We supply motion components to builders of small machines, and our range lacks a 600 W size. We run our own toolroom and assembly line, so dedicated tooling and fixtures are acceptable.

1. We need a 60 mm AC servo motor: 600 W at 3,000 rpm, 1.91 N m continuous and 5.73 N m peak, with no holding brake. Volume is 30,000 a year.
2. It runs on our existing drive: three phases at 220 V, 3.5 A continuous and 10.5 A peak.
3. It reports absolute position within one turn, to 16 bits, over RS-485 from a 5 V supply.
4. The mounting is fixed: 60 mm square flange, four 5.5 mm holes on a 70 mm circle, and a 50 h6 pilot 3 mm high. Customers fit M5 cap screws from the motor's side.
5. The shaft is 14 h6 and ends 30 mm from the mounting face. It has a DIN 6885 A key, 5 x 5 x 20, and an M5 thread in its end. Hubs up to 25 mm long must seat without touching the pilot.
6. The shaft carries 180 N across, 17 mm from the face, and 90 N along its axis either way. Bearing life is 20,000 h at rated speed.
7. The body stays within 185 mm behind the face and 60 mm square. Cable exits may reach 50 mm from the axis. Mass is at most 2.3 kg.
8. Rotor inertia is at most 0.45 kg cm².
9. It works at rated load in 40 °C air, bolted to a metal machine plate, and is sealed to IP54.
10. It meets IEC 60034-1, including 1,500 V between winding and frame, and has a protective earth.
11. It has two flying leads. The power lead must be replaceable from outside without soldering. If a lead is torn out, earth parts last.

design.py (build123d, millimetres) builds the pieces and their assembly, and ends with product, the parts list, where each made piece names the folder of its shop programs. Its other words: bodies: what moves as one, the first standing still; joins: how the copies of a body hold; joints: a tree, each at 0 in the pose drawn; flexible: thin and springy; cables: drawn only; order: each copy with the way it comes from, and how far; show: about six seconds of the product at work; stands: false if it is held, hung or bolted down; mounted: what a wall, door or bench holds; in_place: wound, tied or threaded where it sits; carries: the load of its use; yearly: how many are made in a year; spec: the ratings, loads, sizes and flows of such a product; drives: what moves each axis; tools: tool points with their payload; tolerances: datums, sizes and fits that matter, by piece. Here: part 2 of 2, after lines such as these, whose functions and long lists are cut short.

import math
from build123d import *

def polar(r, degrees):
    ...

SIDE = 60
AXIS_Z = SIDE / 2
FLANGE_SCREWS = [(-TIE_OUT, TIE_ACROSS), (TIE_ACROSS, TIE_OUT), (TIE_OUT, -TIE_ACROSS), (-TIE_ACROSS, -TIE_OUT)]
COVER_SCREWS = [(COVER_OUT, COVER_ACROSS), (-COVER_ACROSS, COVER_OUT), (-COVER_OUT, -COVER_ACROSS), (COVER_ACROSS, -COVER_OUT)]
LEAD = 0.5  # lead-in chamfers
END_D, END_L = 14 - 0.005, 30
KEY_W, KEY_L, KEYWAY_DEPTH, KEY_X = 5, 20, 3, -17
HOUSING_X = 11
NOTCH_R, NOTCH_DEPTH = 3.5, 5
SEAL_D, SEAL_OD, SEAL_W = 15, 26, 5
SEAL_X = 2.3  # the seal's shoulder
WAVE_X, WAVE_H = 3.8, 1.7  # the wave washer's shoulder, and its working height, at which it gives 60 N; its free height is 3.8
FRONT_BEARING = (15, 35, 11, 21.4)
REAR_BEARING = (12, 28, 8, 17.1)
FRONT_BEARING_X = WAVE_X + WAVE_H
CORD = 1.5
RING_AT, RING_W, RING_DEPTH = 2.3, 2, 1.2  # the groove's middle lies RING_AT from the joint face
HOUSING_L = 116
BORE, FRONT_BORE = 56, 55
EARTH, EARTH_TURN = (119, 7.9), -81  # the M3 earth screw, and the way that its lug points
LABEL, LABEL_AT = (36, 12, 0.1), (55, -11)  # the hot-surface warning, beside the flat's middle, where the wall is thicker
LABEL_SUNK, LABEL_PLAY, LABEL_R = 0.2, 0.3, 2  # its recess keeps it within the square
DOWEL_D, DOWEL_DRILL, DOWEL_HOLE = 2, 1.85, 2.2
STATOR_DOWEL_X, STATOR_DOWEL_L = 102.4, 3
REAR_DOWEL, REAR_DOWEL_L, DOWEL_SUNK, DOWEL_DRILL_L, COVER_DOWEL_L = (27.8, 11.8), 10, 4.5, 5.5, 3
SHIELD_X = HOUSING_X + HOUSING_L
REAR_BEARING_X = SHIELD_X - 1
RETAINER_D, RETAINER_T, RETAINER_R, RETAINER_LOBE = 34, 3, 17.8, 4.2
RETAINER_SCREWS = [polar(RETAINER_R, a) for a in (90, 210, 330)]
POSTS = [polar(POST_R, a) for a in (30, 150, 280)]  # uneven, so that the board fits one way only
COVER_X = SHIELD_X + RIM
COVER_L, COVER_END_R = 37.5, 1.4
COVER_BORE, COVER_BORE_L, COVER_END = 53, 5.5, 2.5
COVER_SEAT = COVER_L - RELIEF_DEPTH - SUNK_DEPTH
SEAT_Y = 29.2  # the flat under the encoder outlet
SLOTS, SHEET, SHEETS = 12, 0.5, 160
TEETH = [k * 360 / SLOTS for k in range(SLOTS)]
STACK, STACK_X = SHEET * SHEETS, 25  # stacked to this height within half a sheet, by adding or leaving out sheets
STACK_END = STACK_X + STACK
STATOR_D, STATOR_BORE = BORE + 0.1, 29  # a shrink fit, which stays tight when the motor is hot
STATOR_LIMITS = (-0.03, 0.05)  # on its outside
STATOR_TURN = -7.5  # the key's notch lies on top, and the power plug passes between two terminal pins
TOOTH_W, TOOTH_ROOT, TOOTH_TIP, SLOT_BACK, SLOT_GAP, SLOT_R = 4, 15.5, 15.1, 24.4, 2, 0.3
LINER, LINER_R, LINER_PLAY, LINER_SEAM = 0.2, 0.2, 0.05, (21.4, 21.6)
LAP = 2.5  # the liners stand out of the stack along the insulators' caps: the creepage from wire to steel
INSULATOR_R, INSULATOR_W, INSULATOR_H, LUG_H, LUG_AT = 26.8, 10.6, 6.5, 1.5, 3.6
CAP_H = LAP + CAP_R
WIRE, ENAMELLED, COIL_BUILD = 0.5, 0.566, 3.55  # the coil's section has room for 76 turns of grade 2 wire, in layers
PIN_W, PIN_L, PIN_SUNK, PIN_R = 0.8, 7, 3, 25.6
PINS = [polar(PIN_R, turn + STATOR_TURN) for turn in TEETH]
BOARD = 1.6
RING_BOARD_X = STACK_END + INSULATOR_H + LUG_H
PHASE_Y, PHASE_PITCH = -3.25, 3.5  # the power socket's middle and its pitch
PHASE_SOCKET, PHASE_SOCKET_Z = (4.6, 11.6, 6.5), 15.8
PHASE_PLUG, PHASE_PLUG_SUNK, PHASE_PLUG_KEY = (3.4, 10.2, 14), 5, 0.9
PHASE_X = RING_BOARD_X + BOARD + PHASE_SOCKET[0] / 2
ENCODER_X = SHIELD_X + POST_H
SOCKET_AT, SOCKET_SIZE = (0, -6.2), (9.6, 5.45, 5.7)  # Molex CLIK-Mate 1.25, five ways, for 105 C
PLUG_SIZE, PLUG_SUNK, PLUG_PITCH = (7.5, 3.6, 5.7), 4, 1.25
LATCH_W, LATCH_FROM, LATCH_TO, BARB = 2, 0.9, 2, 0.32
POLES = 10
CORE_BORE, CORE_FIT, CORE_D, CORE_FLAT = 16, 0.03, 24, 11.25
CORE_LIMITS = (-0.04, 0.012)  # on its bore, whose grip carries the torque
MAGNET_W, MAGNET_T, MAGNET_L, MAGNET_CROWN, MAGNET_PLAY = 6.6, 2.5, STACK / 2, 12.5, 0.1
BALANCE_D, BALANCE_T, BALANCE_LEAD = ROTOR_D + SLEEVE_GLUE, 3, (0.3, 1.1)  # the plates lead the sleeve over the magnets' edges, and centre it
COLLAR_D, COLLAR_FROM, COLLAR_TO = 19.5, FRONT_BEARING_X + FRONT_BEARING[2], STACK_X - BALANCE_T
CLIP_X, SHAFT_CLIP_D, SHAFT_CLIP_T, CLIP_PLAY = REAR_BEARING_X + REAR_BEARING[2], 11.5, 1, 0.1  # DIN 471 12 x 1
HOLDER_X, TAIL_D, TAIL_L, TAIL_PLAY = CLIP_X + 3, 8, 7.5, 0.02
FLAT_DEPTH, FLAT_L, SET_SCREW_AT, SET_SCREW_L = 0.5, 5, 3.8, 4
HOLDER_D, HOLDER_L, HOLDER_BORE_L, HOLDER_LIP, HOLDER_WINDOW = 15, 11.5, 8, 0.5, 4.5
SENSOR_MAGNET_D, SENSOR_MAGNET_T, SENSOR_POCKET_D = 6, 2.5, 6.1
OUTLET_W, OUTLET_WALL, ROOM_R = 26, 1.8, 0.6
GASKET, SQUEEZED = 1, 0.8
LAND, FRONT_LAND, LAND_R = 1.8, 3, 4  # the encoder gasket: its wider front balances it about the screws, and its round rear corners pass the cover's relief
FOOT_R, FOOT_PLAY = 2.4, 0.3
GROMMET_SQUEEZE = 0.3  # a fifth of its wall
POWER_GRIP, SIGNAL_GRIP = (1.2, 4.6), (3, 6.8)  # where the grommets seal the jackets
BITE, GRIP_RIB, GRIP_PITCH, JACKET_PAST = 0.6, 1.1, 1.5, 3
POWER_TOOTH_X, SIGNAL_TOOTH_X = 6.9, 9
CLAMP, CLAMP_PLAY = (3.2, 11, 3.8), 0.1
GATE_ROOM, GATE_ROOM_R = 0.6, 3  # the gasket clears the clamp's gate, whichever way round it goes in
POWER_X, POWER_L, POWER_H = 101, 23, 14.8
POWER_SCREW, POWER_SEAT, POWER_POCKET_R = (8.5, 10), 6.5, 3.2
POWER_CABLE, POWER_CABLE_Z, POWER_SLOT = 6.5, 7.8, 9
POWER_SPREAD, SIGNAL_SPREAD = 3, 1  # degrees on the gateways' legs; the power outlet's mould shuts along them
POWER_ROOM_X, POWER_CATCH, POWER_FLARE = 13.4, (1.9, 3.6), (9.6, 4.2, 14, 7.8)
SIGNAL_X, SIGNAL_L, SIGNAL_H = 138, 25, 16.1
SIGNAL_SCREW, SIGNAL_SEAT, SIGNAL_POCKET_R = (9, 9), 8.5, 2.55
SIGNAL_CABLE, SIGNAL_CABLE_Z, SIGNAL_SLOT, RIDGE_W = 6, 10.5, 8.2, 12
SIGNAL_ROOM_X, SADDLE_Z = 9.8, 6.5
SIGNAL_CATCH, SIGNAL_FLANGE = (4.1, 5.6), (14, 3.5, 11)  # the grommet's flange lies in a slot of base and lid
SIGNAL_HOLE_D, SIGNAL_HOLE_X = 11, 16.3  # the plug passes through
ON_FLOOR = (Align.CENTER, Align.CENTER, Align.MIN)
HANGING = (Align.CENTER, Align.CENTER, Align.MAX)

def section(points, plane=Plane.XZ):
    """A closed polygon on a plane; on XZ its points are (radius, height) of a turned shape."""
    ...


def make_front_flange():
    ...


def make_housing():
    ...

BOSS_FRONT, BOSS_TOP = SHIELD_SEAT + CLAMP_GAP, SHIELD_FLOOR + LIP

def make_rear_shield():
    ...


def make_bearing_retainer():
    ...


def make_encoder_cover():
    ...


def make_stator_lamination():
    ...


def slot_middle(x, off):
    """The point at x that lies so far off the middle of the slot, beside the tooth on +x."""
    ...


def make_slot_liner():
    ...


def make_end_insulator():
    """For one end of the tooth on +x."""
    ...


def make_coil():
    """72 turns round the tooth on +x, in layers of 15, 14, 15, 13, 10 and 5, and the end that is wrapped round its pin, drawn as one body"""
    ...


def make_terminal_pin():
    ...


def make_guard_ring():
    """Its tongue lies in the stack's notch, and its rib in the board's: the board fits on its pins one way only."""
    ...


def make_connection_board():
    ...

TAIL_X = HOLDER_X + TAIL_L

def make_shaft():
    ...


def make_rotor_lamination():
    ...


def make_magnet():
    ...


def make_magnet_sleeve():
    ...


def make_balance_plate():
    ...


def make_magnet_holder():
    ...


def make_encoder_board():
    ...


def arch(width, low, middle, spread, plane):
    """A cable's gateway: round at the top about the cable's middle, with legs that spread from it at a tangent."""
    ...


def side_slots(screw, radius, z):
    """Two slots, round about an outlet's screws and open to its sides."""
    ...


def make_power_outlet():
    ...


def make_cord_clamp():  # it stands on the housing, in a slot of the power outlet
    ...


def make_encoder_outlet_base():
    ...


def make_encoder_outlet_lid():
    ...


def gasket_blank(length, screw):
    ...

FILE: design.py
def make_power_gasket():
    with BuildSketch() as opening:  # for the cord clamp, the plug and the earth lug
        with Locations((POWER_TOOTH_X - CLAMP[0] / 2 - CLAMP_PLAY, 0)):
            Rectangle(POWER_L / 2, CLAMP[1] + 2 * CLAMP_PLAY, align=(Align.MIN, Align.CENTER))
        with Locations((POWER_ROOM_X, 0)):
            Rectangle(POWER_L - OUTLET_WALL - POWER_ROOM_X, OUTLET_W - 2 * OUTLET_WALL, align=(Align.MIN, Align.CENTER))
        with Locations((POWER_TOOTH_X - CLAMP[0] / 2 - GATE_ROOM + GATE_ROOM_R, 0)):
            Circle(GATE_ROOM_R)
        fillet(opening.vertices(), LEAD)
    with BuildPart() as gasket:
        with BuildSketch():
            add(gasket_blank(POWER_L, POWER_SCREW))
            add(opening.sketch, mode=Mode.SUBTRACT)
        extrude(amount=GASKET)
    return gasket.part


def make_encoder_gasket():
    """A narrow frame, so that two small screws draw the outlet down on its feet."""
    with BuildSketch() as opening:
        with Locations((FRONT_LAND, 0)):
            Rectangle(SIGNAL_L - LAND - FRONT_LAND, OUTLET_W - 2 * LAND, align=(Align.MIN, Align.CENTER))
        add(side_slots(SIGNAL_SCREW, FOOT_R + FOOT_PLAY + LAND, 0), mode=Mode.SUBTRACT)
        fillet(opening.vertices().group_by(Axis.X)[-1], LAND_R)
        fillet([v for v in opening.vertices() if v.X < SIGNAL_HOLE_X and abs(v.Y) > SIGNAL_SCREW[1] + 1], LEAD)
    with BuildPart() as gasket:
        with BuildSketch():
            add(gasket_blank(SIGNAL_L, SIGNAL_SCREW))
            add(opening.sketch, mode=Mode.SUBTRACT)
        extrude(amount=GASKET)
    return gasket.part


def grommet(slot, low, middle, spread, cable, span, flange_span, flange):
    """A rubber block that fills an outlet's gateway and seals the cable; its flange (width, from, to) holds it both ways."""
    with BuildPart() as rubber:
        extrude(arch(slot + 2 * GROMMET_SQUEEZE, low, middle, spread, Plane.YZ.offset(span[0])), span[1] - span[0], dir=(1, 0, 0))
        with BuildSketch(Plane.YZ.offset(flange_span[0])):
            with Locations((0, (flange[1] + flange[2]) / 2)):
                Rectangle(flange[0], flange[2] - flange[1])
        extrude(amount=flange_span[1] - flange_span[0])
        with BuildSketch(Plane.YZ):
            with Locations((0, middle)):
                Circle(cable / 2)
        extrude(amount=span[1], mode=Mode.SUBTRACT)
    return rubber.part


def make_power_grommet():
    return grommet(POWER_SLOT, SQUEEZED, POWER_CABLE_Z, POWER_SPREAD, POWER_CABLE, POWER_GRIP, POWER_CATCH, (16, SQUEEZED, 10.5))


def make_encoder_grommet():
    return grommet(SIGNAL_SLOT, SADDLE_Z - GROMMET_SQUEEZE, SIGNAL_CABLE_Z, SIGNAL_SPREAD, SIGNAL_CABLE, SIGNAL_GRIP, SIGNAL_CATCH, SIGNAL_FLANGE)


# ---------------------------------------------------------------- standard parts
def cap_screw(d, length):
    """ISO 4762"""
    head, key = {2.5: (4.5, 2), 3: (5.5, 2.5)}[d]
    with BuildPart() as screw:
        revolve(section([(0, -length), (0.38 * d, -length), (d / 2, 0.12 * d - length), (d / 2, 0), (head / 2, 0), (head / 2, 0.9 * d), (head / 2 - 0.1 * d, d), (0, d)]))
        with BuildSketch(Plane.XY.offset(d)):
            RegularPolygon(key / 2, 6, major_radius=False)
        extrude(amount=-0.55 * d, mode=Mode.SUBTRACT)
    return screw.part


def pan_screw(d, length):
    """ISO 7045"""
    head, high = {2.5: (5, 2.1), 3: (5.6, 2.4)}[d]
    with BuildPart() as screw:
        revolve(section([(0, -length), (0.38 * d, -length), (d / 2, 0.12 * d - length), (d / 2, 0), (head / 2, 0), (head / 2, high), (0, high)]))
        fillet(screw.edges().filter_by(GeomType.CIRCLE).sort_by(Axis.Z)[-1], 0.44 * d)
        with Locations((0, 0, high)):
            Box(1.04 * d, 0.22 * d, 0.48 * d, align=HANGING, mode=Mode.SUBTRACT)
            Box(0.22 * d, 1.04 * d, 0.48 * d, align=HANGING, mode=Mode.SUBTRACT)
    return screw.part


def dowel(length):
    """ISO 2338"""
    with BuildPart() as pin:
        Cylinder(DOWEL_D / 2, length, align=ON_FLOOR)
        chamfer(pin.edges().filter_by(GeomType.CIRCLE), 0.2)
    return pin.part


def make_set_screw():
    """ISO 4026 M3"""
    with BuildPart() as screw:
        revolve(section([(0, -SET_SCREW_L), (1.15, -SET_SCREW_L), (1.5, 0.36 - SET_SCREW_L), (1.5, 0), (0, 0)]))
        with BuildSketch():
            RegularPolygon(0.75, 6, major_radius=False)
        extrude(amount=-1.2, mode=Mode.SUBTRACT)
    return screw.part


def ball_track(bore, outside, width, play=0.0):
    """The ring of room that a bearing's balls run in."""
    with BuildPart() as track:
        with Locations((0, 0, width / 2)):
            Torus((bore + outside) / 4, 0.14 * (outside - bore) + play)
    return track.part


def inner_ring(bore, outside, width, over):
    with BuildPart() as ring:
        Cylinder(over / 2, width, align=ON_FLOOR)
        Hole(bore / 2)
        chamfer(ring.edges().filter_by(GeomType.CIRCLE).sort_by(SortBy.RADIUS)[:2], 0.3)
        add(ball_track(bore, outside, width, 0.02), mode=Mode.SUBTRACT)
    return ring.part


def outer_ring(bore, outside, width, over):
    """With its balls and its two seals, which lie a little under the ring's faces."""
    r, inside, land = outside / 2, over / 2 + 0.25, (outside - over + bore) / 2
    with BuildPart() as ring:
        revolve(section([(inside, 0.3), (land, 0.3), (land, 0), (r - 0.3, 0), (r, 0.3), (r, width - 0.3), (r - 0.3, width), (land, width), (land, width - 0.3), (inside, width - 0.3)]))
        add(ball_track(bore, outside, width))
    return ring.part


def o_ring(bore):
    with BuildPart() as ring:
        Torus((bore - CORD) / 2, CORD / 2)
    return ring.part


def make_shaft_seal():
    r, room = SEAL_D / 2, (SEAL_OD - SEAL_D) / 2
    case = [(0.93, 0), (1, 0.1), (1, 0.9), (0.93, 1), (0.76, 1), (0.72, 0.95), (0.72, 0.28)]
    lip = [(0.3, 0.28), (0.25, 0.42), (0.3, 0.56), (0.3, 0.76), (0.36, 0.8), (0.36, 0.88), (0.3, 0.95), (0.23, 0.95), (-0.01, 0.72), (0.205, 0.28), (0.22, 0)]
    with BuildPart() as seal:
        with BuildSketch(Plane.XZ):
            add(section([(r + a * room, b * SEAL_W) for a, b in case] + [(r + a * SEAL_W, b * SEAL_W) for a, b in lip], Plane.XY))
            with Locations((r + 0.34 * SEAL_W, 0.66 * SEAL_W)):
                Circle(0.07 * SEAL_W)  # the garter spring
        revolve(axis=Axis.Z)
    return seal.part


def make_wave_washer():
    """As it sits, squeezed to its working height; 29 N/mm"""
    outside, inside, sheet = 34.6, 29, 0.4
    wave = (WAVE_H - sheet) / 2
    rims = [Edge.make_spline([(*polar(d / 2, a), wave + wave * math.cos(math.radians(3 * a))) for a in range(0, 360, 10)], periodic=True) for d in (inside, outside)]
    with BuildPart() as washer:
        extrude(Face.make_surface_from_curves(*rims), amount=sheet, dir=(0, 0, 1))
    return washer.part


def make_shaft_circlip():
    inner, lug, back, hole, wide, gap = SHAFT_CLIP_D / 2, 3.3, 1.8, 1.7, 3.4, 3.3
    across = (gap + wide) / 2
    with BuildPart() as ring:
        with BuildSketch() as flat:
            with Locations((0, 0.2 * back)):
                Circle(inner + 0.8 * back)
            with Locations((-across, -0.6 * inner), (across, -0.6 * inner)):
                Rectangle(wide, inner + lug, align=(Align.CENTER, Align.MAX))
            Circle(inner + lug, mode=Mode.INTERSECT)
            Circle(inner, mode=Mode.SUBTRACT)
            Rectangle(gap, inner + 2 * lug, align=(Align.CENTER, Align.MAX), mode=Mode.SUBTRACT)
            fillet(flat.vertices(), 0.15 * back)
            down = math.sqrt((inner + lug - hole) ** 2 - across**2)
            with Locations((-across, -down), (across, -down)):
                Circle(hole / 2, mode=Mode.SUBTRACT)
        extrude(amount=SHAFT_CLIP_T)
    return ring.part


def make_key():
    with BuildPart() as key:
        with BuildSketch():
            SlotOverall(KEY_L, KEY_W)
        extrude(amount=KEY_W)
        chamfer(key.faces().sort_by(Axis.Z)[0].edges() + key.faces().sort_by(Axis.Z)[-1].edges(), 0.3)
    return key.part


def make_sensor_magnet():
    with BuildPart() as magnet:
        Cylinder(SENSOR_MAGNET_D / 2, SENSOR_MAGNET_T, align=ON_FLOOR)
        chamfer(magnet.edges().filter_by(GeomType.CIRCLE), 0.15)
    return magnet.part


def make_warning_label():
    with BuildPart() as label:
        with BuildSketch():
            RectangleRounded(LABEL[0], LABEL[1], LABEL_R)
        extrude(amount=LABEL[2])
    return label.part


LUG_T, LUG_RING, LUG_BARREL, LUG_REACH, WASHER_T = 0.7, 5.5, (3, 1.6, 4.5), 9.5, 0.4


def make_earth_washer():
    """DIN 6798 A for M3, as it lies when tight"""
    with BuildPart() as washer:
        Cylinder(3, WASHER_T, align=ON_FLOOR)
        Hole(3.2 / 2)
    return washer.part


def make_earth_lug():
    """A bare crimp ring terminal for M3 and 0.5 to 1 mm2; its barrel points along +x."""
    outside, inside, length = LUG_BARREL
    with BuildPart() as lug:
        Cylinder(LUG_RING / 2, LUG_T, align=ON_FLOOR)
        Box(LUG_REACH - length, outside, LUG_T, align=(Align.MIN, Align.CENTER, Align.MIN))
        Hole(3.2 / 2)
        with BuildSketch(Plane.YZ.offset(LUG_REACH)):
            with Locations((0, outside / 2)):
                Circle(outside / 2)
                Circle(inside / 2, mode=Mode.SUBTRACT)
        extrude(amount=-length - 0.2)
    return lug.part


def phase_plug_outline(play, z):
    """Two cut corners key it."""
    with BuildSketch(Plane.XY.offset(z)) as sketch:
        Rectangle(PHASE_PLUG[0] + play, PHASE_PLUG[1] + play)
        chamfer(sketch.vertices().group_by(Axis.X)[-1], PHASE_PLUG_KEY)
    return sketch.sketch


def make_power_socket():
    """It lies on the board with its side at -x, and opens along +z."""
    floor = PHASE_SOCKET[2] - PHASE_PLUG_SUNK
    with BuildPart() as socket:
        Box(*PHASE_SOCKET, align=ON_FLOOR)
        extrude(phase_plug_outline(0.04, floor), PHASE_PLUG_SUNK, mode=Mode.SUBTRACT)
        chamfer(socket.faces().sort_by(Axis.Z)[-1].inner_wires()[0].edges(), 0.3)
        with Locations((PHASE_SOCKET[0] / 2, 0, floor + LATCH_FROM - 0.05)):
            Box(2, LATCH_W + 0.2, 2 * (LATCH_TO - LATCH_FROM) + 0.1, align=ON_FLOOR, mode=Mode.SUBTRACT)  # the friction lock's window
    return socket.part


def make_power_plug():
    back = PHASE_PLUG[0] / 2
    with BuildPart() as plug:
        extrude(phase_plug_outline(0, 0), PHASE_PLUG[2])
        extrude(section([(back, LATCH_FROM), (back + BARB, LATCH_TO), (back, 2 * LATCH_TO - LATCH_FROM)]), LATCH_W / 2, both=True)
    return plug.part


def plug_outline(play, z):
    """With the rib that keys it."""
    with BuildSketch(Plane.XY.offset(z)) as sketch:
        Rectangle(PLUG_SIZE[0] + play, PLUG_SIZE[1] + play)
        with Locations((0, PLUG_SIZE[1] / 2)):
            Rectangle(2.5 + play, 0.6 + play)
    return sketch.sketch


def make_encoder_socket():
    with BuildPart() as socket:
        Box(*SOCKET_SIZE, align=ON_FLOOR)
        extrude(plug_outline(0.04, SOCKET_SIZE[2]), -PLUG_SUNK, mode=Mode.SUBTRACT)
        with Locations((0, SOCKET_SIZE[1] / 2, SOCKET_SIZE[2] - PLUG_SUNK + LATCH_TO + 0.05)):
            Box(LATCH_W + 0.2, 2, LATCH_TO - LATCH_FROM + 0.2, align=HANGING, mode=Mode.SUBTRACT)  # the latch's window
    return socket.part


def make_encoder_plug():
    with BuildPart() as plug:
        extrude(plug_outline(0, 0), PLUG_SIZE[2])
        rib = PLUG_SIZE[1] / 2 + 0.3
        extrude(section([(rib, LATCH_FROM), (rib + BARB, LATCH_TO), (rib, LATCH_TO)], Plane.YZ), LATCH_W / 2, both=True)
    return plug.part


# ---------------------------------------------------------------- assembly
def along(x, turn=0, at=(0, 0)):
    """On the shaft's axis or beside it, with the piece's z toward the rear."""
    return Location((x, at[0], AXIS_Z + at[1])) * Plane.YZ.location * Location((0, 0, 0), (0, 0, turn))


def against(x, turn=0, at=(0, 0)):
    """The same, with the piece's z toward the front."""
    return along(x, turn, at) * Location((0, 0, 0), (180, 0, 0))


ON_HOUSING = Location((POWER_X, 0, SIDE))
ON_COVER = Location((SIGNAL_X, 0, AXIS_Z + SEAT_Y))
PLUG_X = ENCODER_X + BOARD + SOCKET_SIZE[2] - PLUG_SUNK
PHASE_PLUG_Z = AXIS_Z + PHASE_SOCKET_Z + PHASE_SOCKET[2] - PHASE_PLUG_SUNK
TOOTH_TURNS = [turn + STATOR_TURN for turn in TEETH]

if __name__ == "__main__":
    stator_sheet, rotor_sheet = make_stator_lamination(), make_rotor_lamination()
    insulator, liner, coil, pin = make_end_insulator(), make_slot_liner(), make_coil(), make_terminal_pin()
    magnet, balance_plate = make_magnet(), make_balance_plate()
    body_screw, cover_screw, board_screw = cap_screw(3, 12), cap_screw(2.5, 35), pan_screw(2.5, 6)
    shield_screw, power_screw, signal_screw = cap_screw(3, 10), cap_screw(2.5, 10), cap_screw(2.5, 12)
    retainer_screw = cap_screw(3, 14)
    assembly = Compound(children=[
        along(HOUSING_X) * make_housing(),  # Housing-1
        along(0) * make_front_flange(),  # Front flange-1
        along(SHIELD_X) * make_rear_shield(),  # Rear shield-1
        along(COVER_X) * make_encoder_cover(),  # Encoder cover-1
        *[against(NOTCH_DEPTH, 0, at) * body_screw for at in FLANGE_SCREWS],  # Flange screw
        *[along(COVER_X, 0, at) * shield_screw for at in FLANGE_SCREWS],  # Shield screw
        *[along(COVER_X + COVER_SEAT, 0, at) * cover_screw for at in COVER_SCREWS],  # Cover screw
        along(HOUSING_X + RING_AT) * o_ring(FRONT_BORE),  # Flange O-ring-1
        along(SHIELD_X - RING_AT) * o_ring(BORE),  # Shield O-ring-1
        along(COVER_X + RING_AT) * o_ring(COVER_BORE),  # Cover O-ring-1
        along(SHIELD_X - DOWEL_SUNK, 0, REAR_DOWEL) * dowel(REAR_DOWEL_L),  # Rear dowel-1
        Location((STATOR_DOWEL_X, 0, SIDE - STATOR_DOWEL_L)) * dowel(STATOR_DOWEL_L),  # Stator dowel-1
        Location((*LABEL_AT, SIDE - LABEL_SUNK)) * make_warning_label(),  # Warning label-1

        *[along(STACK_X + k * SHEET, STATOR_TURN) * stator_sheet for k in range(SHEETS)],  # Stator lamination
        *[place(x, turn) * liner for place, x in ((along, STACK_X - LAP), (against, STACK_END + LAP)) for turn in TOOTH_TURNS],  # Slot liner
        *[place(x, turn) * insulator for place, x in ((against, STACK_X), (along, STACK_END)) for turn in TOOTH_TURNS],  # End insulator
        *[along(STACK_X, turn) * coil for turn in TOOTH_TURNS],  # Coil
        *[along(STACK_END + INSULATOR_H - PIN_SUNK, turn, at) * pin for turn, at in zip(TOOTH_TURNS, PINS)],  # Terminal pin
        along(STACK_END) * make_guard_ring(),  # Guard ring-1
        along(RING_BOARD_X) * make_connection_board(),  # Connection board-1
        Location((PHASE_X, PHASE_Y, AXIS_Z + PHASE_SOCKET_Z)) * make_power_socket(),  # Power socket-1
        Location((PHASE_X, PHASE_Y, PHASE_PLUG_Z)) * make_power_plug(),  # Power plug-1
        along(0) * make_shaft(),  # Shaft-1
        Location((KEY_X, 0, AXIS_Z + END_D / 2 - KEYWAY_DEPTH)) * make_key(),  # Key-1
        *[along(STACK_X + k * SHEET) * rotor_sheet for k in range(SHEETS)],  # Rotor lamination
        *[along(STACK_X + row * MAGNET_L, k * 360 / POLES) * magnet for row in (0, 1) for k in range(POLES)],  # Magnet
        against(STACK_X) * balance_plate,  # Balance plate-1
        along(STACK_END) * balance_plate,  # Balance plate-2
        along(STACK_X - BALANCE_T / 2) * make_magnet_sleeve(),  # Magnet sleeve-1
        against(SEAL_X) * make_shaft_seal(),  # Shaft seal-1
        along(WAVE_X) * make_wave_washer(),  # Wave washer-1
        along(FRONT_BEARING_X) * inner_ring(*FRONT_BEARING),  # Front bearing inner ring-1
        along(FRONT_BEARING_X) * outer_ring(*FRONT_BEARING),  # Front bearing outer ring-1
        along(REAR_BEARING_X) * inner_ring(*REAR_BEARING),  # Rear bearing inner ring-1
        along(REAR_BEARING_X) * outer_ring(*REAR_BEARING),  # Rear bearing outer ring-1
        along(REAR_BEARING_X - RETAINER_T) * make_bearing_retainer(),  # Bearing retainer-1
        *[along(SHIELD_X + BOSS_TOP, 0, at) * retainer_screw for at in RETAINER_SCREWS],  # Retainer screw
        along(CLIP_X) * make_shaft_circlip(),  # Shaft circlip-1
        along(HOLDER_X) * make_magnet_holder(),  # Magnet holder-1
        along(HOLDER_X + HOLDER_L - HOLDER_LIP - SENSOR_MAGNET_T) * make_sensor_magnet(),  # Sensor magnet-1
        Location((HOLDER_X + SET_SCREW_AT, 0, AXIS_Z + TAIL_D / 2 - FLAT_DEPTH + SET_SCREW_L)) * make_set_screw(),  # Set screw-1
        along(ENCODER_X) * make_encoder_board(),  # Encoder board-1
        *[along(ENCODER_X + BOARD, 0, at) * board_screw for at in POSTS],  # Board screw
        along(ENCODER_X + BOARD, 0, SOCKET_AT) * make_encoder_socket(),  # Encoder socket-1
        along(PLUG_X, 0, SOCKET_AT) * make_encoder_plug(),  # Encoder plug-1
        Location((*EARTH, SIDE), (0, 0, EARTH_TURN)) * make_earth_lug(),  # Earth lug-1
        Location((*EARTH, SIDE + LUG_T)) * make_earth_washer(),  # Earth washer-1
        Location((*EARTH, SIDE + LUG_T + WASHER_T)) * pan_screw(3, 5),  # Earth screw-1
        ON_HOUSING * Location((POWER_TOOTH_X, 0, 0)) * make_cord_clamp(),  # Cord clamp-1
        ON_HOUSING * make_power_gasket(),  # Power gasket-1
        ON_HOUSING * make_power_grommet(),  # Power grommet-1
        ON_HOUSING * make_power_outlet(),  # Power outlet-1
        *[ON_HOUSING * Location((POWER_SCREW[0], side * POWER_SCREW[1], POWER_SEAT)) * power_screw for side in (-1, 1)],  # Power outlet screw
        ON_COVER * make_encoder_gasket(),  # Encoder gasket-1
        ON_COVER * make_encoder_outlet_base(),  # Encoder outlet base-1
        ON_COVER * make_encoder_grommet(),  # Encoder grommet-1
        ON_COVER * make_encoder_outlet_lid(),  # Encoder outlet lid-1
        *[ON_COVER * Location((SIGNAL_SCREW[0], side * SIGNAL_SCREW[1], SIGNAL_SEAT)) * signal_screw for side in (-1, 1)],  # Encoder outlet screw
    ])


def copies(name, count):
    return [f"{name}-{k + 1}" for k in range(count)]


def put(names, way, travel):
    return {"put": [names] if isinstance(names, str) else names, "from": way, "travel": travel}


def wire(d, finish, *points):
    return {"d": d, "finish": finish, "through": [["frame", list(at), list(way)] for at, way in points]}


FRONT, REAR, UP, DOWN = (-1, 0, 0), (1, 0, 0), (0, 0, 1), (0, 0, -1)
STATOR_SHEETS, ROTOR_SHEETS = copies("Stator lamination", SHEETS), copies("Rotor lamination", SHEETS)
LINERS, INSULATORS = copies("Slot liner", 2 * SLOTS), copies("End insulator", 2 * SLOTS)
COILS, TERMINALS, MAGNETS = copies("Coil", SLOTS), copies("Terminal pin", SLOTS), copies("Magnet", 2 * POLES)
POWER_END = (POWER_X + POWER_TOOTH_X + JACKET_PAST, 0, SIDE + POWER_CABLE_Z)  # where the jackets end inside the outlets
SIGNAL_END = (SIGNAL_X + SIGNAL_TOOTH_X + JACKET_PAST, 0, AXIS_Z + SEAT_Y + SIGNAL_CABLE_Z)
POWER_CORE = 2  # 0.75 mm2, insulated for 300/500 V


def lead(d, end, start_x, radius, rise, run, lean):
    """A jacket: level through its grommet, then bent up by rise degrees and straight on for run."""
    cos, sin = polar(1, rise)
    way = (-cos, 0, sin)
    bent = (start_x - radius * sin, lean, end[2] + radius * (1 - cos))
    return wire(d, "black rubber", (end, FRONT), ((start_x, 0, end[2]), FRONT), (bent, way), ((bent[0] - run * cos, lean, bent[2] + run * sin), way))


def from_jacket(side, level):
    return (POWER_END[0], side * POWER_CORE / 2, POWER_END[2] + level * POWER_CORE / 2), REAR


def phase_core(way, in_jacket, colour):
    """The shortest way to the plug, which a pull draws out of its socket."""
    return wire(POWER_CORE, colour, from_jacket(*in_jacket), ((PHASE_X, PHASE_Y + way * PHASE_PITCH, PHASE_PLUG_Z + PHASE_PLUG[2]), DOWN))


def earth_core():
    """In a loop round the phases, with 12 of slack: it is the last core to take a pull."""
    reach, way = polar(LUG_REACH, EARTH_TURN), polar(-1, EARTH_TURN)
    loop = [((14.6, -3.4, 9.5), (0.6, -0.8, 0)), ((16.6, -9, 6.8), (0.3, -0.4, -0.9)), ((18.9, -7.4, 2.2), (0.3, 0.8, -0.4))]
    return wire(POWER_CORE, "green plastic", from_jacket(-1, 1), *[((POWER_X + x, y, SIDE + z), heading) for (x, y, z), heading in loop],
                ((EARTH[0] + reach[0], EARTH[1] + reach[1], SIDE + LUG_BARREL[0] / 2), (*way, 0)))


def signal_core(row, colour):
    """With one spare turn inside the cover, so that the cover comes off far enough to reach the plug."""
    down_x, loop_x, plug_end, plug_y, plug_z = SIGNAL_X + SIGNAL_HOLE_X, COVER_X + COVER_L - COVER_END - 3.5 + 0.9 * row, PLUG_X + PLUG_SIZE[2], row * PLUG_PITCH, AXIS_Z + SOCKET_AT[1]
    turn = [((loop_x, polar(r, a)[0], AXIS_Z + polar(r, a)[1]), (0, *polar(1, a - 90))) for r, a in ((19, 40), (19, -25), (19, -90), (18, -165))]
    return wire(0.8, colour, ((SIGNAL_END[0], row, SIGNAL_END[2]), REAR), ((down_x, row, SIDE + 2), DOWN), ((down_x, row, SIDE - 4), DOWN), *turn,
                ((loop_x, -9, AXIS_Z + 5), (0, 1, 0)), ((plug_end + 4, plug_y, plug_z + 4.5), DOWN), ((plug_end, plug_y, plug_z), FRONT))


def pair_link(turn):
    """The wire that runs on from one coil of a pair to the other, over their rear ends."""
    r, top = slot_middle((TOOTH_ROOT + SLOT_BACK) / 2, LINER_PLAY + LINER)
    rise = CAP_H + top - TOOTH_W / 2 - LINER + WIRE / 2
    ends = [(polar(r, a), polar(1, a + 90)) for a in (turn, turn + 360 / SLOTS)]
    return wire(WIRE, "copper", *[((STACK_END + rise, y, AXIS_Z + z), (0, *way)) for (y, z), way in ends])


product = {
    "name": "60 mm AC servo motor, 600 W",
    "yearly": 30000,
    "pieces": {
        "Housing": {"folder": "housing", "material": "aluminium 6063-T6", "finish": "#34353a paint"},
        # the flange is painted black, and only its mounting face, pilot rim and seats are turned bright
        "Front flange": {"folder": "front_flange", "material": "aluminium A380", "finish": "aluminium", "inside": "#34353a paint"},
        "Rear shield": {"folder": "rear_shield", "material": "aluminium A380", "finish": "#34353a paint"},
        "Encoder cover": {"folder": "encoder_cover", "material": "aluminium A380", "finish": "#34353a paint"},
        "Stator lamination": {"folder": "stator_lamination", "material": "electrical steel M400-50A", "finish": "steel"},
        "Slot liner": {"folder": "slot_liner", "material": "PET", "finish": "white plastic"},
        "End insulator": {"folder": "end_insulator", "material": "PA6-GF30 V0", "finish": "#e6dfc8 plastic"},
        "Guard ring": {"folder": "guard_ring", "material": "PA6-GF30 V0", "finish": "#e6dfc8 plastic"},
        "Connection board": {"folder": "connection_board", "material": "FR4", "finish": "green"},
        "Shaft": {"folder": "shaft", "material": "steel C45", "finish": "bright steel"},
        "Rotor lamination": {"folder": "rotor_lamination", "material": "electrical steel M400-50A", "finish": "steel"},
        "Balance plate": {"folder": "balance_plate", "material": "aluminium 6061-T6", "finish": "aluminium"},
        "Magnet sleeve": {"folder": "magnet_sleeve", "material": "stainless steel 304", "finish": "stainless steel"},
        "Bearing retainer": {"folder": "bearing_retainer", "material": "steel DC01", "finish": "zinc steel"},
        "Magnet holder": {"folder": "magnet_holder", "material": "brass C360", "finish": "brass"},
        "Encoder board": {"folder": "encoder_board", "material": "FR4", "finish": "green"},
        "Power outlet": {"folder": "power_outlet", "material": "PA6-GF30 V0", "finish": "#2c2c31 plastic"},
        "Encoder outlet base": {"folder": "encoder_outlet_base", "material": "PA6-GF30 V0", "finish": "#2c2c31 plastic"},
        "Encoder outlet lid": {"folder": "encoder_outlet_lid", "material": "PA6-GF30 V0", "finish": "#2c2c31 plastic"},
        "Cord clamp": {"folder": "cord_clamp", "material": "PA6-GF30 V0", "finish": "#2c2c31 plastic"},
        # gaskets of 45 Shore A, grommets of 60
        "Power gasket": {"folder": "power_gasket", "material": "rubber NBR", "finish": "black rubber"},
        "Encoder gasket": {"folder": "encoder_gasket", "material": "rubber NBR", "finish": "black rubber"},
        "Power grommet": {"folder": "power_grommet", "material": "rubber NBR", "finish": "black rubber"},
        "Encoder grommet": {"folder": "encoder_grommet", "material": "rubber NBR", "finish": "black rubber"},
        "Coil": {"bought": "enamelled copper winding wire 0.5 mm, grade 2, class F, 13.7 m (72 turns)", "material": "copper", "finish": "copper", "grams": 24.6},
        "Terminal pin": {"bought": "square terminal pin 0.8 x 0.8 x 7, tinned brass", "material": "brass, tinned", "finish": "tinned", "grams": 0.038},
        "Magnet": {"bought": "neodymium rotor magnet N45SH, bread loaf 40 x 6.6 x 2.5", "material": "neodymium", "finish": "nickel", "grams": 4.66},
        "Sensor magnet": {"bought": "neodymium disc magnet N35SH, 6 x 2.5, magnetised across", "material": "neodymium", "finish": "nickel", "grams": 0.53},
        # both bearings are 2RS C3, greased for life; the balls and seals are drawn with the outer ring
        "Front bearing inner ring": {"bought": "BEARING 6202"},
        "Front bearing outer ring": {"bought": "BEARING 6202"},
        "Rear bearing inner ring": {"bought": "BEARING 6001"},
        "Rear bearing outer ring": {"bought": "BEARING 6001"},
        "Shaft seal": {"bought": "rotary shaft seal 15 x 26 x 5, type A, nbr", "material": "rubber", "finish": "black rubber", "grams": 3.5},
        "Wave washer": {"bought": "wave spring washer for bearing 6202, 34.6 x 29 x 0.4, 60 N", "material": "spring steel", "finish": "bright steel", "grams": 0.878, "flexible": True},
        "Shaft circlip": {"bought": "shaft circlip DIN 471 12 x 1, groove 11.5 x 1.1", "material": "spring steel", "finish": "blackened spring steel", "grams": 0.496, "flexible": True},
        "Key": {"bought": "parallel key DIN6885 A 5 x 5 x 20, steel C45", "material": "steel C45", "finish": "bright steel", "grams": 3.71},
        "Flange O-ring": {"bought": "ORING 52x1.5"},
        "Shield O-ring": {"bought": "ORING 53x1.5"},
        "Cover O-ring": {"bought": "ORING 50x1.5"},
        "Stator dowel": {"bought": "ISO2338 2x3"},
        "Rear dowel": {"bought": "ISO2338 2x10"},
        # all screws but the earth screw go in with medium thread locker
        "Flange screw": {"bought": "ISO4762 M3x12", "finish": "zinc steel"},
        "Shield screw": {"bought": "ISO4762 M3x10", "finish": "zinc steel"},
        "Cover screw": {"bought": "ISO4762 M2.5x35", "finish": "zinc steel"},
        "Retainer screw": {"bought": "ISO4762 M3x14", "finish": "zinc steel"},
        "Power outlet screw": {"bought": "ISO4762 M2.5x10", "finish": "zinc steel"},
        "Encoder outlet screw": {"bought": "ISO4762 M2.5x12", "finish": "zinc steel"},
        "Board screw": {"bought": "ISO7045 M2.5x6", "finish": "zinc steel"},
        "Earth screw": {"bought": "ISO7045 M3x5", "finish": "zinc steel"},
        "Set screw": {"bought": "ISO4026 M3x4"},
        "Earth washer": {"bought": "serrated lock washer DIN 6798 A for M3, 3.2 x 6 x 0.4", "material": "spring steel", "finish": "zinc steel", "grams": 0.06},
        "Earth lug": {"bought": "bare crimp ring terminal M3, 0.5 to 1 mm2", "material": "copper, tinned", "finish": "tinned", "grams": 0.35},
        "Warning label": {"bought": "self-adhesive polyester label, printed with the hot-surface warning sign, 36 x 12 x 0.1, for 150 C", "material": "PET", "finish": "yellow plastic", "grams": 0.06},
        "Power socket": {"bought": "board socket, side entry, keyed, 3 ways at 3.5 mm, 300 V 12 A, PA46 for 150 C", "material": "PA6-GF30 V0", "finish": "#efe8d6 plastic", "grams": 0.7},
        "Power plug": {"bought": "crimp plug with friction lock, keyed, 3 ways at 3.5 mm, 300 V 12 A, PA46 for 150 C", "material": "PA6 V0", "finish": "white plastic", "grams": 0.9},
        "Encoder socket": {"bought": "board socket Molex CLIK-Mate 502382-0570, keyed, 5 ways at 1.25 mm, 1 A, for 105 C", "material": "PA6-GF30 V0", "finish": "#efe8d6 plastic", "grams": 0.3},
        "Encoder plug": {"bought": "crimp plug Molex CLIK-Mate 502380-0500, keyed, latching, 5 ways at 1.25 mm, 1 A, for 105 C", "material": "PBT", "finish": "white plastic", "grams": 0.15},
    },
    "bodies": {
        "frame": ["Housing-1"],
        "rotor": ["Shaft-1", "Key-1", *ROTOR_SHEETS, *MAGNETS, *copies("Balance plate", 2), "Magnet sleeve-1", "Front bearing inner ring-1", "Rear bearing inner ring-1",
                  "Shaft circlip-1", "Magnet holder-1", "Sensor magnet-1", "Set screw-1"],
    },
    "joins": [
        # each stack is baked into one block by its bonding varnish, and shrunk into or onto its seat; the sheets are listed one by one
        *[[sheet, "Housing-1", "press"] for sheet in STATOR_SHEETS],
        *[[sheet, "Shaft-1", "press"] for sheet in ROTOR_SHEETS],
        *[[liner, coil, "glue"] for liner, coil in zip(LINERS, 2 * COILS)],  # the impregnating varnish
        *[[coil, insulator, "tie"] for coil, insulator in zip(2 * COILS, INSULATORS)],
        *[[pin, insulator, "press"] for pin, insulator in zip(TERMINALS, INSULATORS[SLOTS:])],
        *[[pin, coil, "solder"] for pin, coil in zip(TERMINALS, COILS)],
        *[[pin, "Connection board-1", "solder"] for pin in TERMINALS],
        ["Guard ring-1", STATOR_SHEETS[-1], "glue"],  # the impregnating varnish
        ["Power socket-1", "Connection board-1", "solder"], ["Power plug-1", "Power socket-1", "snap"],
        ["Stator dowel-1", "Housing-1", "press"], ["Rear dowel-1", "Housing-1", "press"],
        ["Warning label-1", "Housing-1", "glue"],
        # one epoxy bed holds the magnets to the plates, the sleeve and the stack; the stack's sheets aren't listed
        *[[magnet, other, "glue"] for k, magnet in enumerate(MAGNETS) for other in ("Magnet sleeve-1", f"Balance plate-{k // POLES + 1}")],
        *[[plate, "Shaft-1", "press"] for plate in copies("Balance plate", 2)],
        *[[plate, "Magnet sleeve-1", "glue"] for plate in copies("Balance plate", 2)],
        ["Front bearing inner ring-1", "Shaft-1", "press"], ["Rear bearing inner ring-1", "Shaft-1", "press"], ["Key-1", "Shaft-1", "press"],
        ["Shaft seal-1", "Front flange-1", "press"], ["Sensor magnet-1", "Magnet holder-1", "glue"],
        ["Encoder outlet lid-1", "Encoder outlet base-1", "glue"],  # a bead of silicone seals their seam, and the screws clamp it
        *[[screw, "Housing-1", "glue"] for screw in copies("Power outlet screw", 2)],  # their holes reach the bore, and the locker seals them
        ["Set screw-1", "Magnet holder-1", "glue"],
        ["Shaft circlip-1", "Shaft-1", "snap"],
        ["Encoder socket-1", "Encoder board-1", "solder"], ["Encoder plug-1", "Encoder socket-1", "snap"],
    ],
    "joints": [{"name": "shaft", "type": "hinge", "on": "frame", "moves": "rotor", "at": [0, 0, AXIS_Z], "axis": [1, 0, 0]}],
    # 144 turns in series, 2.4 ohms between lines. With the magnets at 100 C and the teeth's saturation, the air gap gives 2.08 N m at 3.5 A and 5.93 N m at 10.5 A;
    # iron, seal and bearings take 0.07 N m of it
    # all twelve coils drive all twenty magnets
    "drives": [{"joint": "shaft", "by": ["Coil-1", "Magnet-1"], "rated": 1.91, "peak": 5.73, "speed": 18000, "brake": False}],
    "tools": [{"on": "Shaft-1", "at": [KEY_X, 0, AXIS_Z], "payload_kg": 18}],
    # The motor never hangs on the mains. Its servo drive stands in a cabinet, with the fuses, the current limit, the overload trip and the stop circuit (safe torque off).
    # Motor rail: three phases from the drive, 220 V, 3.5 A rated, 10.5 A peak -> power lead 4 x 0.75 mm2 -> keyed plug (12 A) -> socket on the connection board
    #   -> terminal pins -> two coil pairs in parallel a phase -> star layer. The fourth core earths the housing, by a crimped lug under a screw of its own.
    # Encoder rail: 5 V, 0.1 A from the drive -> screened lead 2 x 2 x 0.14 mm2 -> keyed plug -> encoder board (3.3 V); RS-485 back to the drive's encoder input.
    # Both leads have ETFE cores for 150 C in a jacket for 125 C
    # Each jacket is sealed by its grommet and clamped behind it. Both leads run on for 300 mm to their plugs, and are drawn cut short
    "cables": [
        lead(POWER_CABLE, POWER_END, POWER_X + 3, 21, 68, 10.5, -0.5),
        lead(SIGNAL_CABLE, SIGNAL_END, SIGNAL_X + 3, 20, 47, 23, 0),
        phase_core(-1, (-1, -1), "red plastic"),
        phase_core(0, (1, 1), "white plastic"),
        phase_core(1, (1, -1), "black plastic"),
        earth_core(),
        *[signal_core(row, f"{colour} plastic") for row, colour in enumerate(("red", "black", "blue", "yellow", "grey"), -2)],
        *[pair_link(turn) for turn in TOOTH_TURNS[::2]],
    ],
    "order": [
        {"group": "connections", "steps": [
            {"put": ["Connection board-1"]},
            put("Power socket-1", REAR, 10)]},
        # the bonded stack is opened out at its hinges and wound in layers; the liners' flaps are folded over the coils, and the ring is rolled shut and laser-welded
        # along its closing joint. It is listed closed throughout
        # every joint is soldered in the open; then the stator is dipped in varnish and baked, with a blank plug in its socket
        {"group": "stator", "steps": [
            {"put": STATOR_SHEETS[:1]},
            *[put(sheet, REAR, 5) for sheet in STATOR_SHEETS[1:]],
            put(INSULATORS[:SLOTS], FRONT, 10),
            put(LINERS[:SLOTS], REAR, STACK + 10),
            put(LINERS[SLOTS:], REAR, STACK + 10),
            put(INSULATORS[SLOTS:], REAR, 10),
            put(TERMINALS, REAR, 10),
            {"put": COILS, "in_place": "wound"},
            put("Guard ring-1", REAR, 15),
            put("@connections", REAR, 10)]},
        {"group": "rotor stack", "steps": [
            {"put": ROTOR_SHEETS[:1]},
            *[put(sheet, REAR, 5) for sheet in ROTOR_SHEETS[1:]]]},
        {"group": "rear end", "steps": [
            {"put": ["Rear shield-1"]},
            put("Shield O-ring-1", FRONT, 10),
            put("Cover O-ring-1", REAR, 25)]},
        {"group": "wound housing", "steps": [
            {"put": ["Housing-1"]},
            put("Stator dowel-1", UP, 10),
            put("Rear dowel-1", REAR, 10),
            put("@stator", REAR, 115),
            put("Warning label-1", UP, 10)]},
        {"group": "front end", "steps": [
            {"put": ["Front flange-1"]},
            put("Wave washer-1", REAR, 20),
            put("Flange O-ring-1", REAR, 10)]},
        {"group": "sensor hub", "steps": [
            {"put": ["Magnet holder-1"]},
            put("Sensor magnet-1", FRONT, 15)]},
        {"group": "encoder", "steps": [
            {"put": ["Encoder board-1"]},
            put("Encoder socket-1", REAR, 10)]},
        # the encoder's lead goes through grommet, base, gasket and cover before it is plugged in
        {"group": "cover", "steps": [
            {"put": ["Encoder cover-1"]},
            put("Encoder gasket-1", UP, 10),
            put("Encoder outlet base-1", UP, 10),
            put("Encoder grommet-1", UP, 15),
            put("Encoder outlet lid-1", UP, 15),
            put(copies("Encoder outlet screw", 2), UP, 25)]},
        # the motor is built up on its shaft, which the nest holds, so that no pressing force goes through a bearing's balls
        {"put": ["Shaft-1"]},
        put("Balance plate-1", REAR, TAIL_X - COLLAR_TO + 2),
        put("@rotor stack", REAR, TAIL_X - STACK_X + 2),
        put(MAGNETS[:POLES], REAR, STACK + 2),
        put(MAGNETS[POLES:], REAR, STACK + 2),
        put("Balance plate-2", REAR, 45),
        # the sleeved rotor is balanced by drilling its two plates; those holes differ on each one and aren't drawn
        put("Magnet sleeve-1", REAR, 125),
        put("Bearing retainer-1", REAR, 30),
        # the bearing is pressed on by its inner ring, the shield slides over its outer ring, and the screws clamp that
        put(["Rear bearing inner ring-1", "Rear bearing outer ring-1"], REAR, 25),
        put("Shaft circlip-1", REAR, 20),
        put("@rear end", REAR, 30),
        put(copies("Retainer screw", 3), REAR, 35),
        # the shaft now stands on its tail, in the nest's anvil; a centre steadies its output end, and the housing comes down on guides that keep the teeth off the magnets
        put("@wound housing", FRONT, 165),
        put(copies("Shield screw", 4), REAR, 25),
        # pressed on by its inner ring, straight against that anvil
        put(["Front bearing inner ring-1", "Front bearing outer ring-1"], FRONT, 50),
        put("@front end", FRONT, 50),
        put(copies("Flange screw", 4), FRONT, 20),
        put("Shaft seal-1", FRONT, 35),
        # the power lead comes with its grommet, plug and lug on; it is fitted, and changed, from outside
        put("Power gasket-1", UP, 10),
        put("Cord clamp-1", UP, 10),
        put("Power grommet-1", UP, 15),
        put("Power plug-1", UP, 20),
        put("Earth lug-1", UP, 10),
        put("Earth washer-1", UP, 10),
        put("Earth screw-1", UP, 10),
        put("Power outlet-1", UP, 20),
        put(copies("Power outlet screw", 2), UP, 25),
        put("@sensor hub", REAR, 20),
        put("Set screw-1", UP, 30),
        put("@encoder", REAR, 10),
        put(copies("Board screw", 3), REAR, 15),
        put("Encoder plug-1", REAR, 10),
        put("@cover", REAR, 40),
        put(copies("Cover screw", 4), REAR, 50),
        put("Key-1", UP, 10),
    ],
    "show": [{"move": {"shaft": 90}, "seconds": 0.7}, {"move": {"shaft": 180}, "seconds": 0.7}, {"move": {"shaft": -180}, "seconds": 1.4},
             {"move": {"shaft": 1080}, "seconds": 3.2, "steady": True}],
    "tolerances": {
        "Housing": {"features": [{"at": [0, 0, HOUSING_L / 2], "d": BORE, "size": "JS6"}]},
        "Stator lamination": {"features": [{"at": [STATOR_D / 2, 0, SHEET / 2], "size": list(STATOR_LIMITS)}]},
        "Rotor lamination": {"features": [{"at": [0, 0, SHEET / 2], "d": CORE_BORE, "size": list(CORE_LIMITS)}]},
    },
    "stands": False,
    "mounted": ["Front flange-1"],
    "carries": [{"on": ["Shaft-1"], "newtons": 180}],
    "spec": {
        "size": [END_L + COVER_X + COVER_L, SIDE, None], "grams": 2070, "volts": 220, "watts": 600, "ip": 54,
        "mates": [["Front flange-1", "PCD 70"], ["Shaft-1", "M5"]],
        "loads": [{"on": "Shaft-1", "newtons": 180, "way": [0, 0, -1], "at": [KEY_X, 0, AXIS_Z]}, {"on": "Shaft-1", "newtons": 90, "way": [1, 0, 0], "at": [-END_L, 0, AXIS_Z]},
                  {"joint": "shaft", "newton_metres": 5.73}],
    },
}
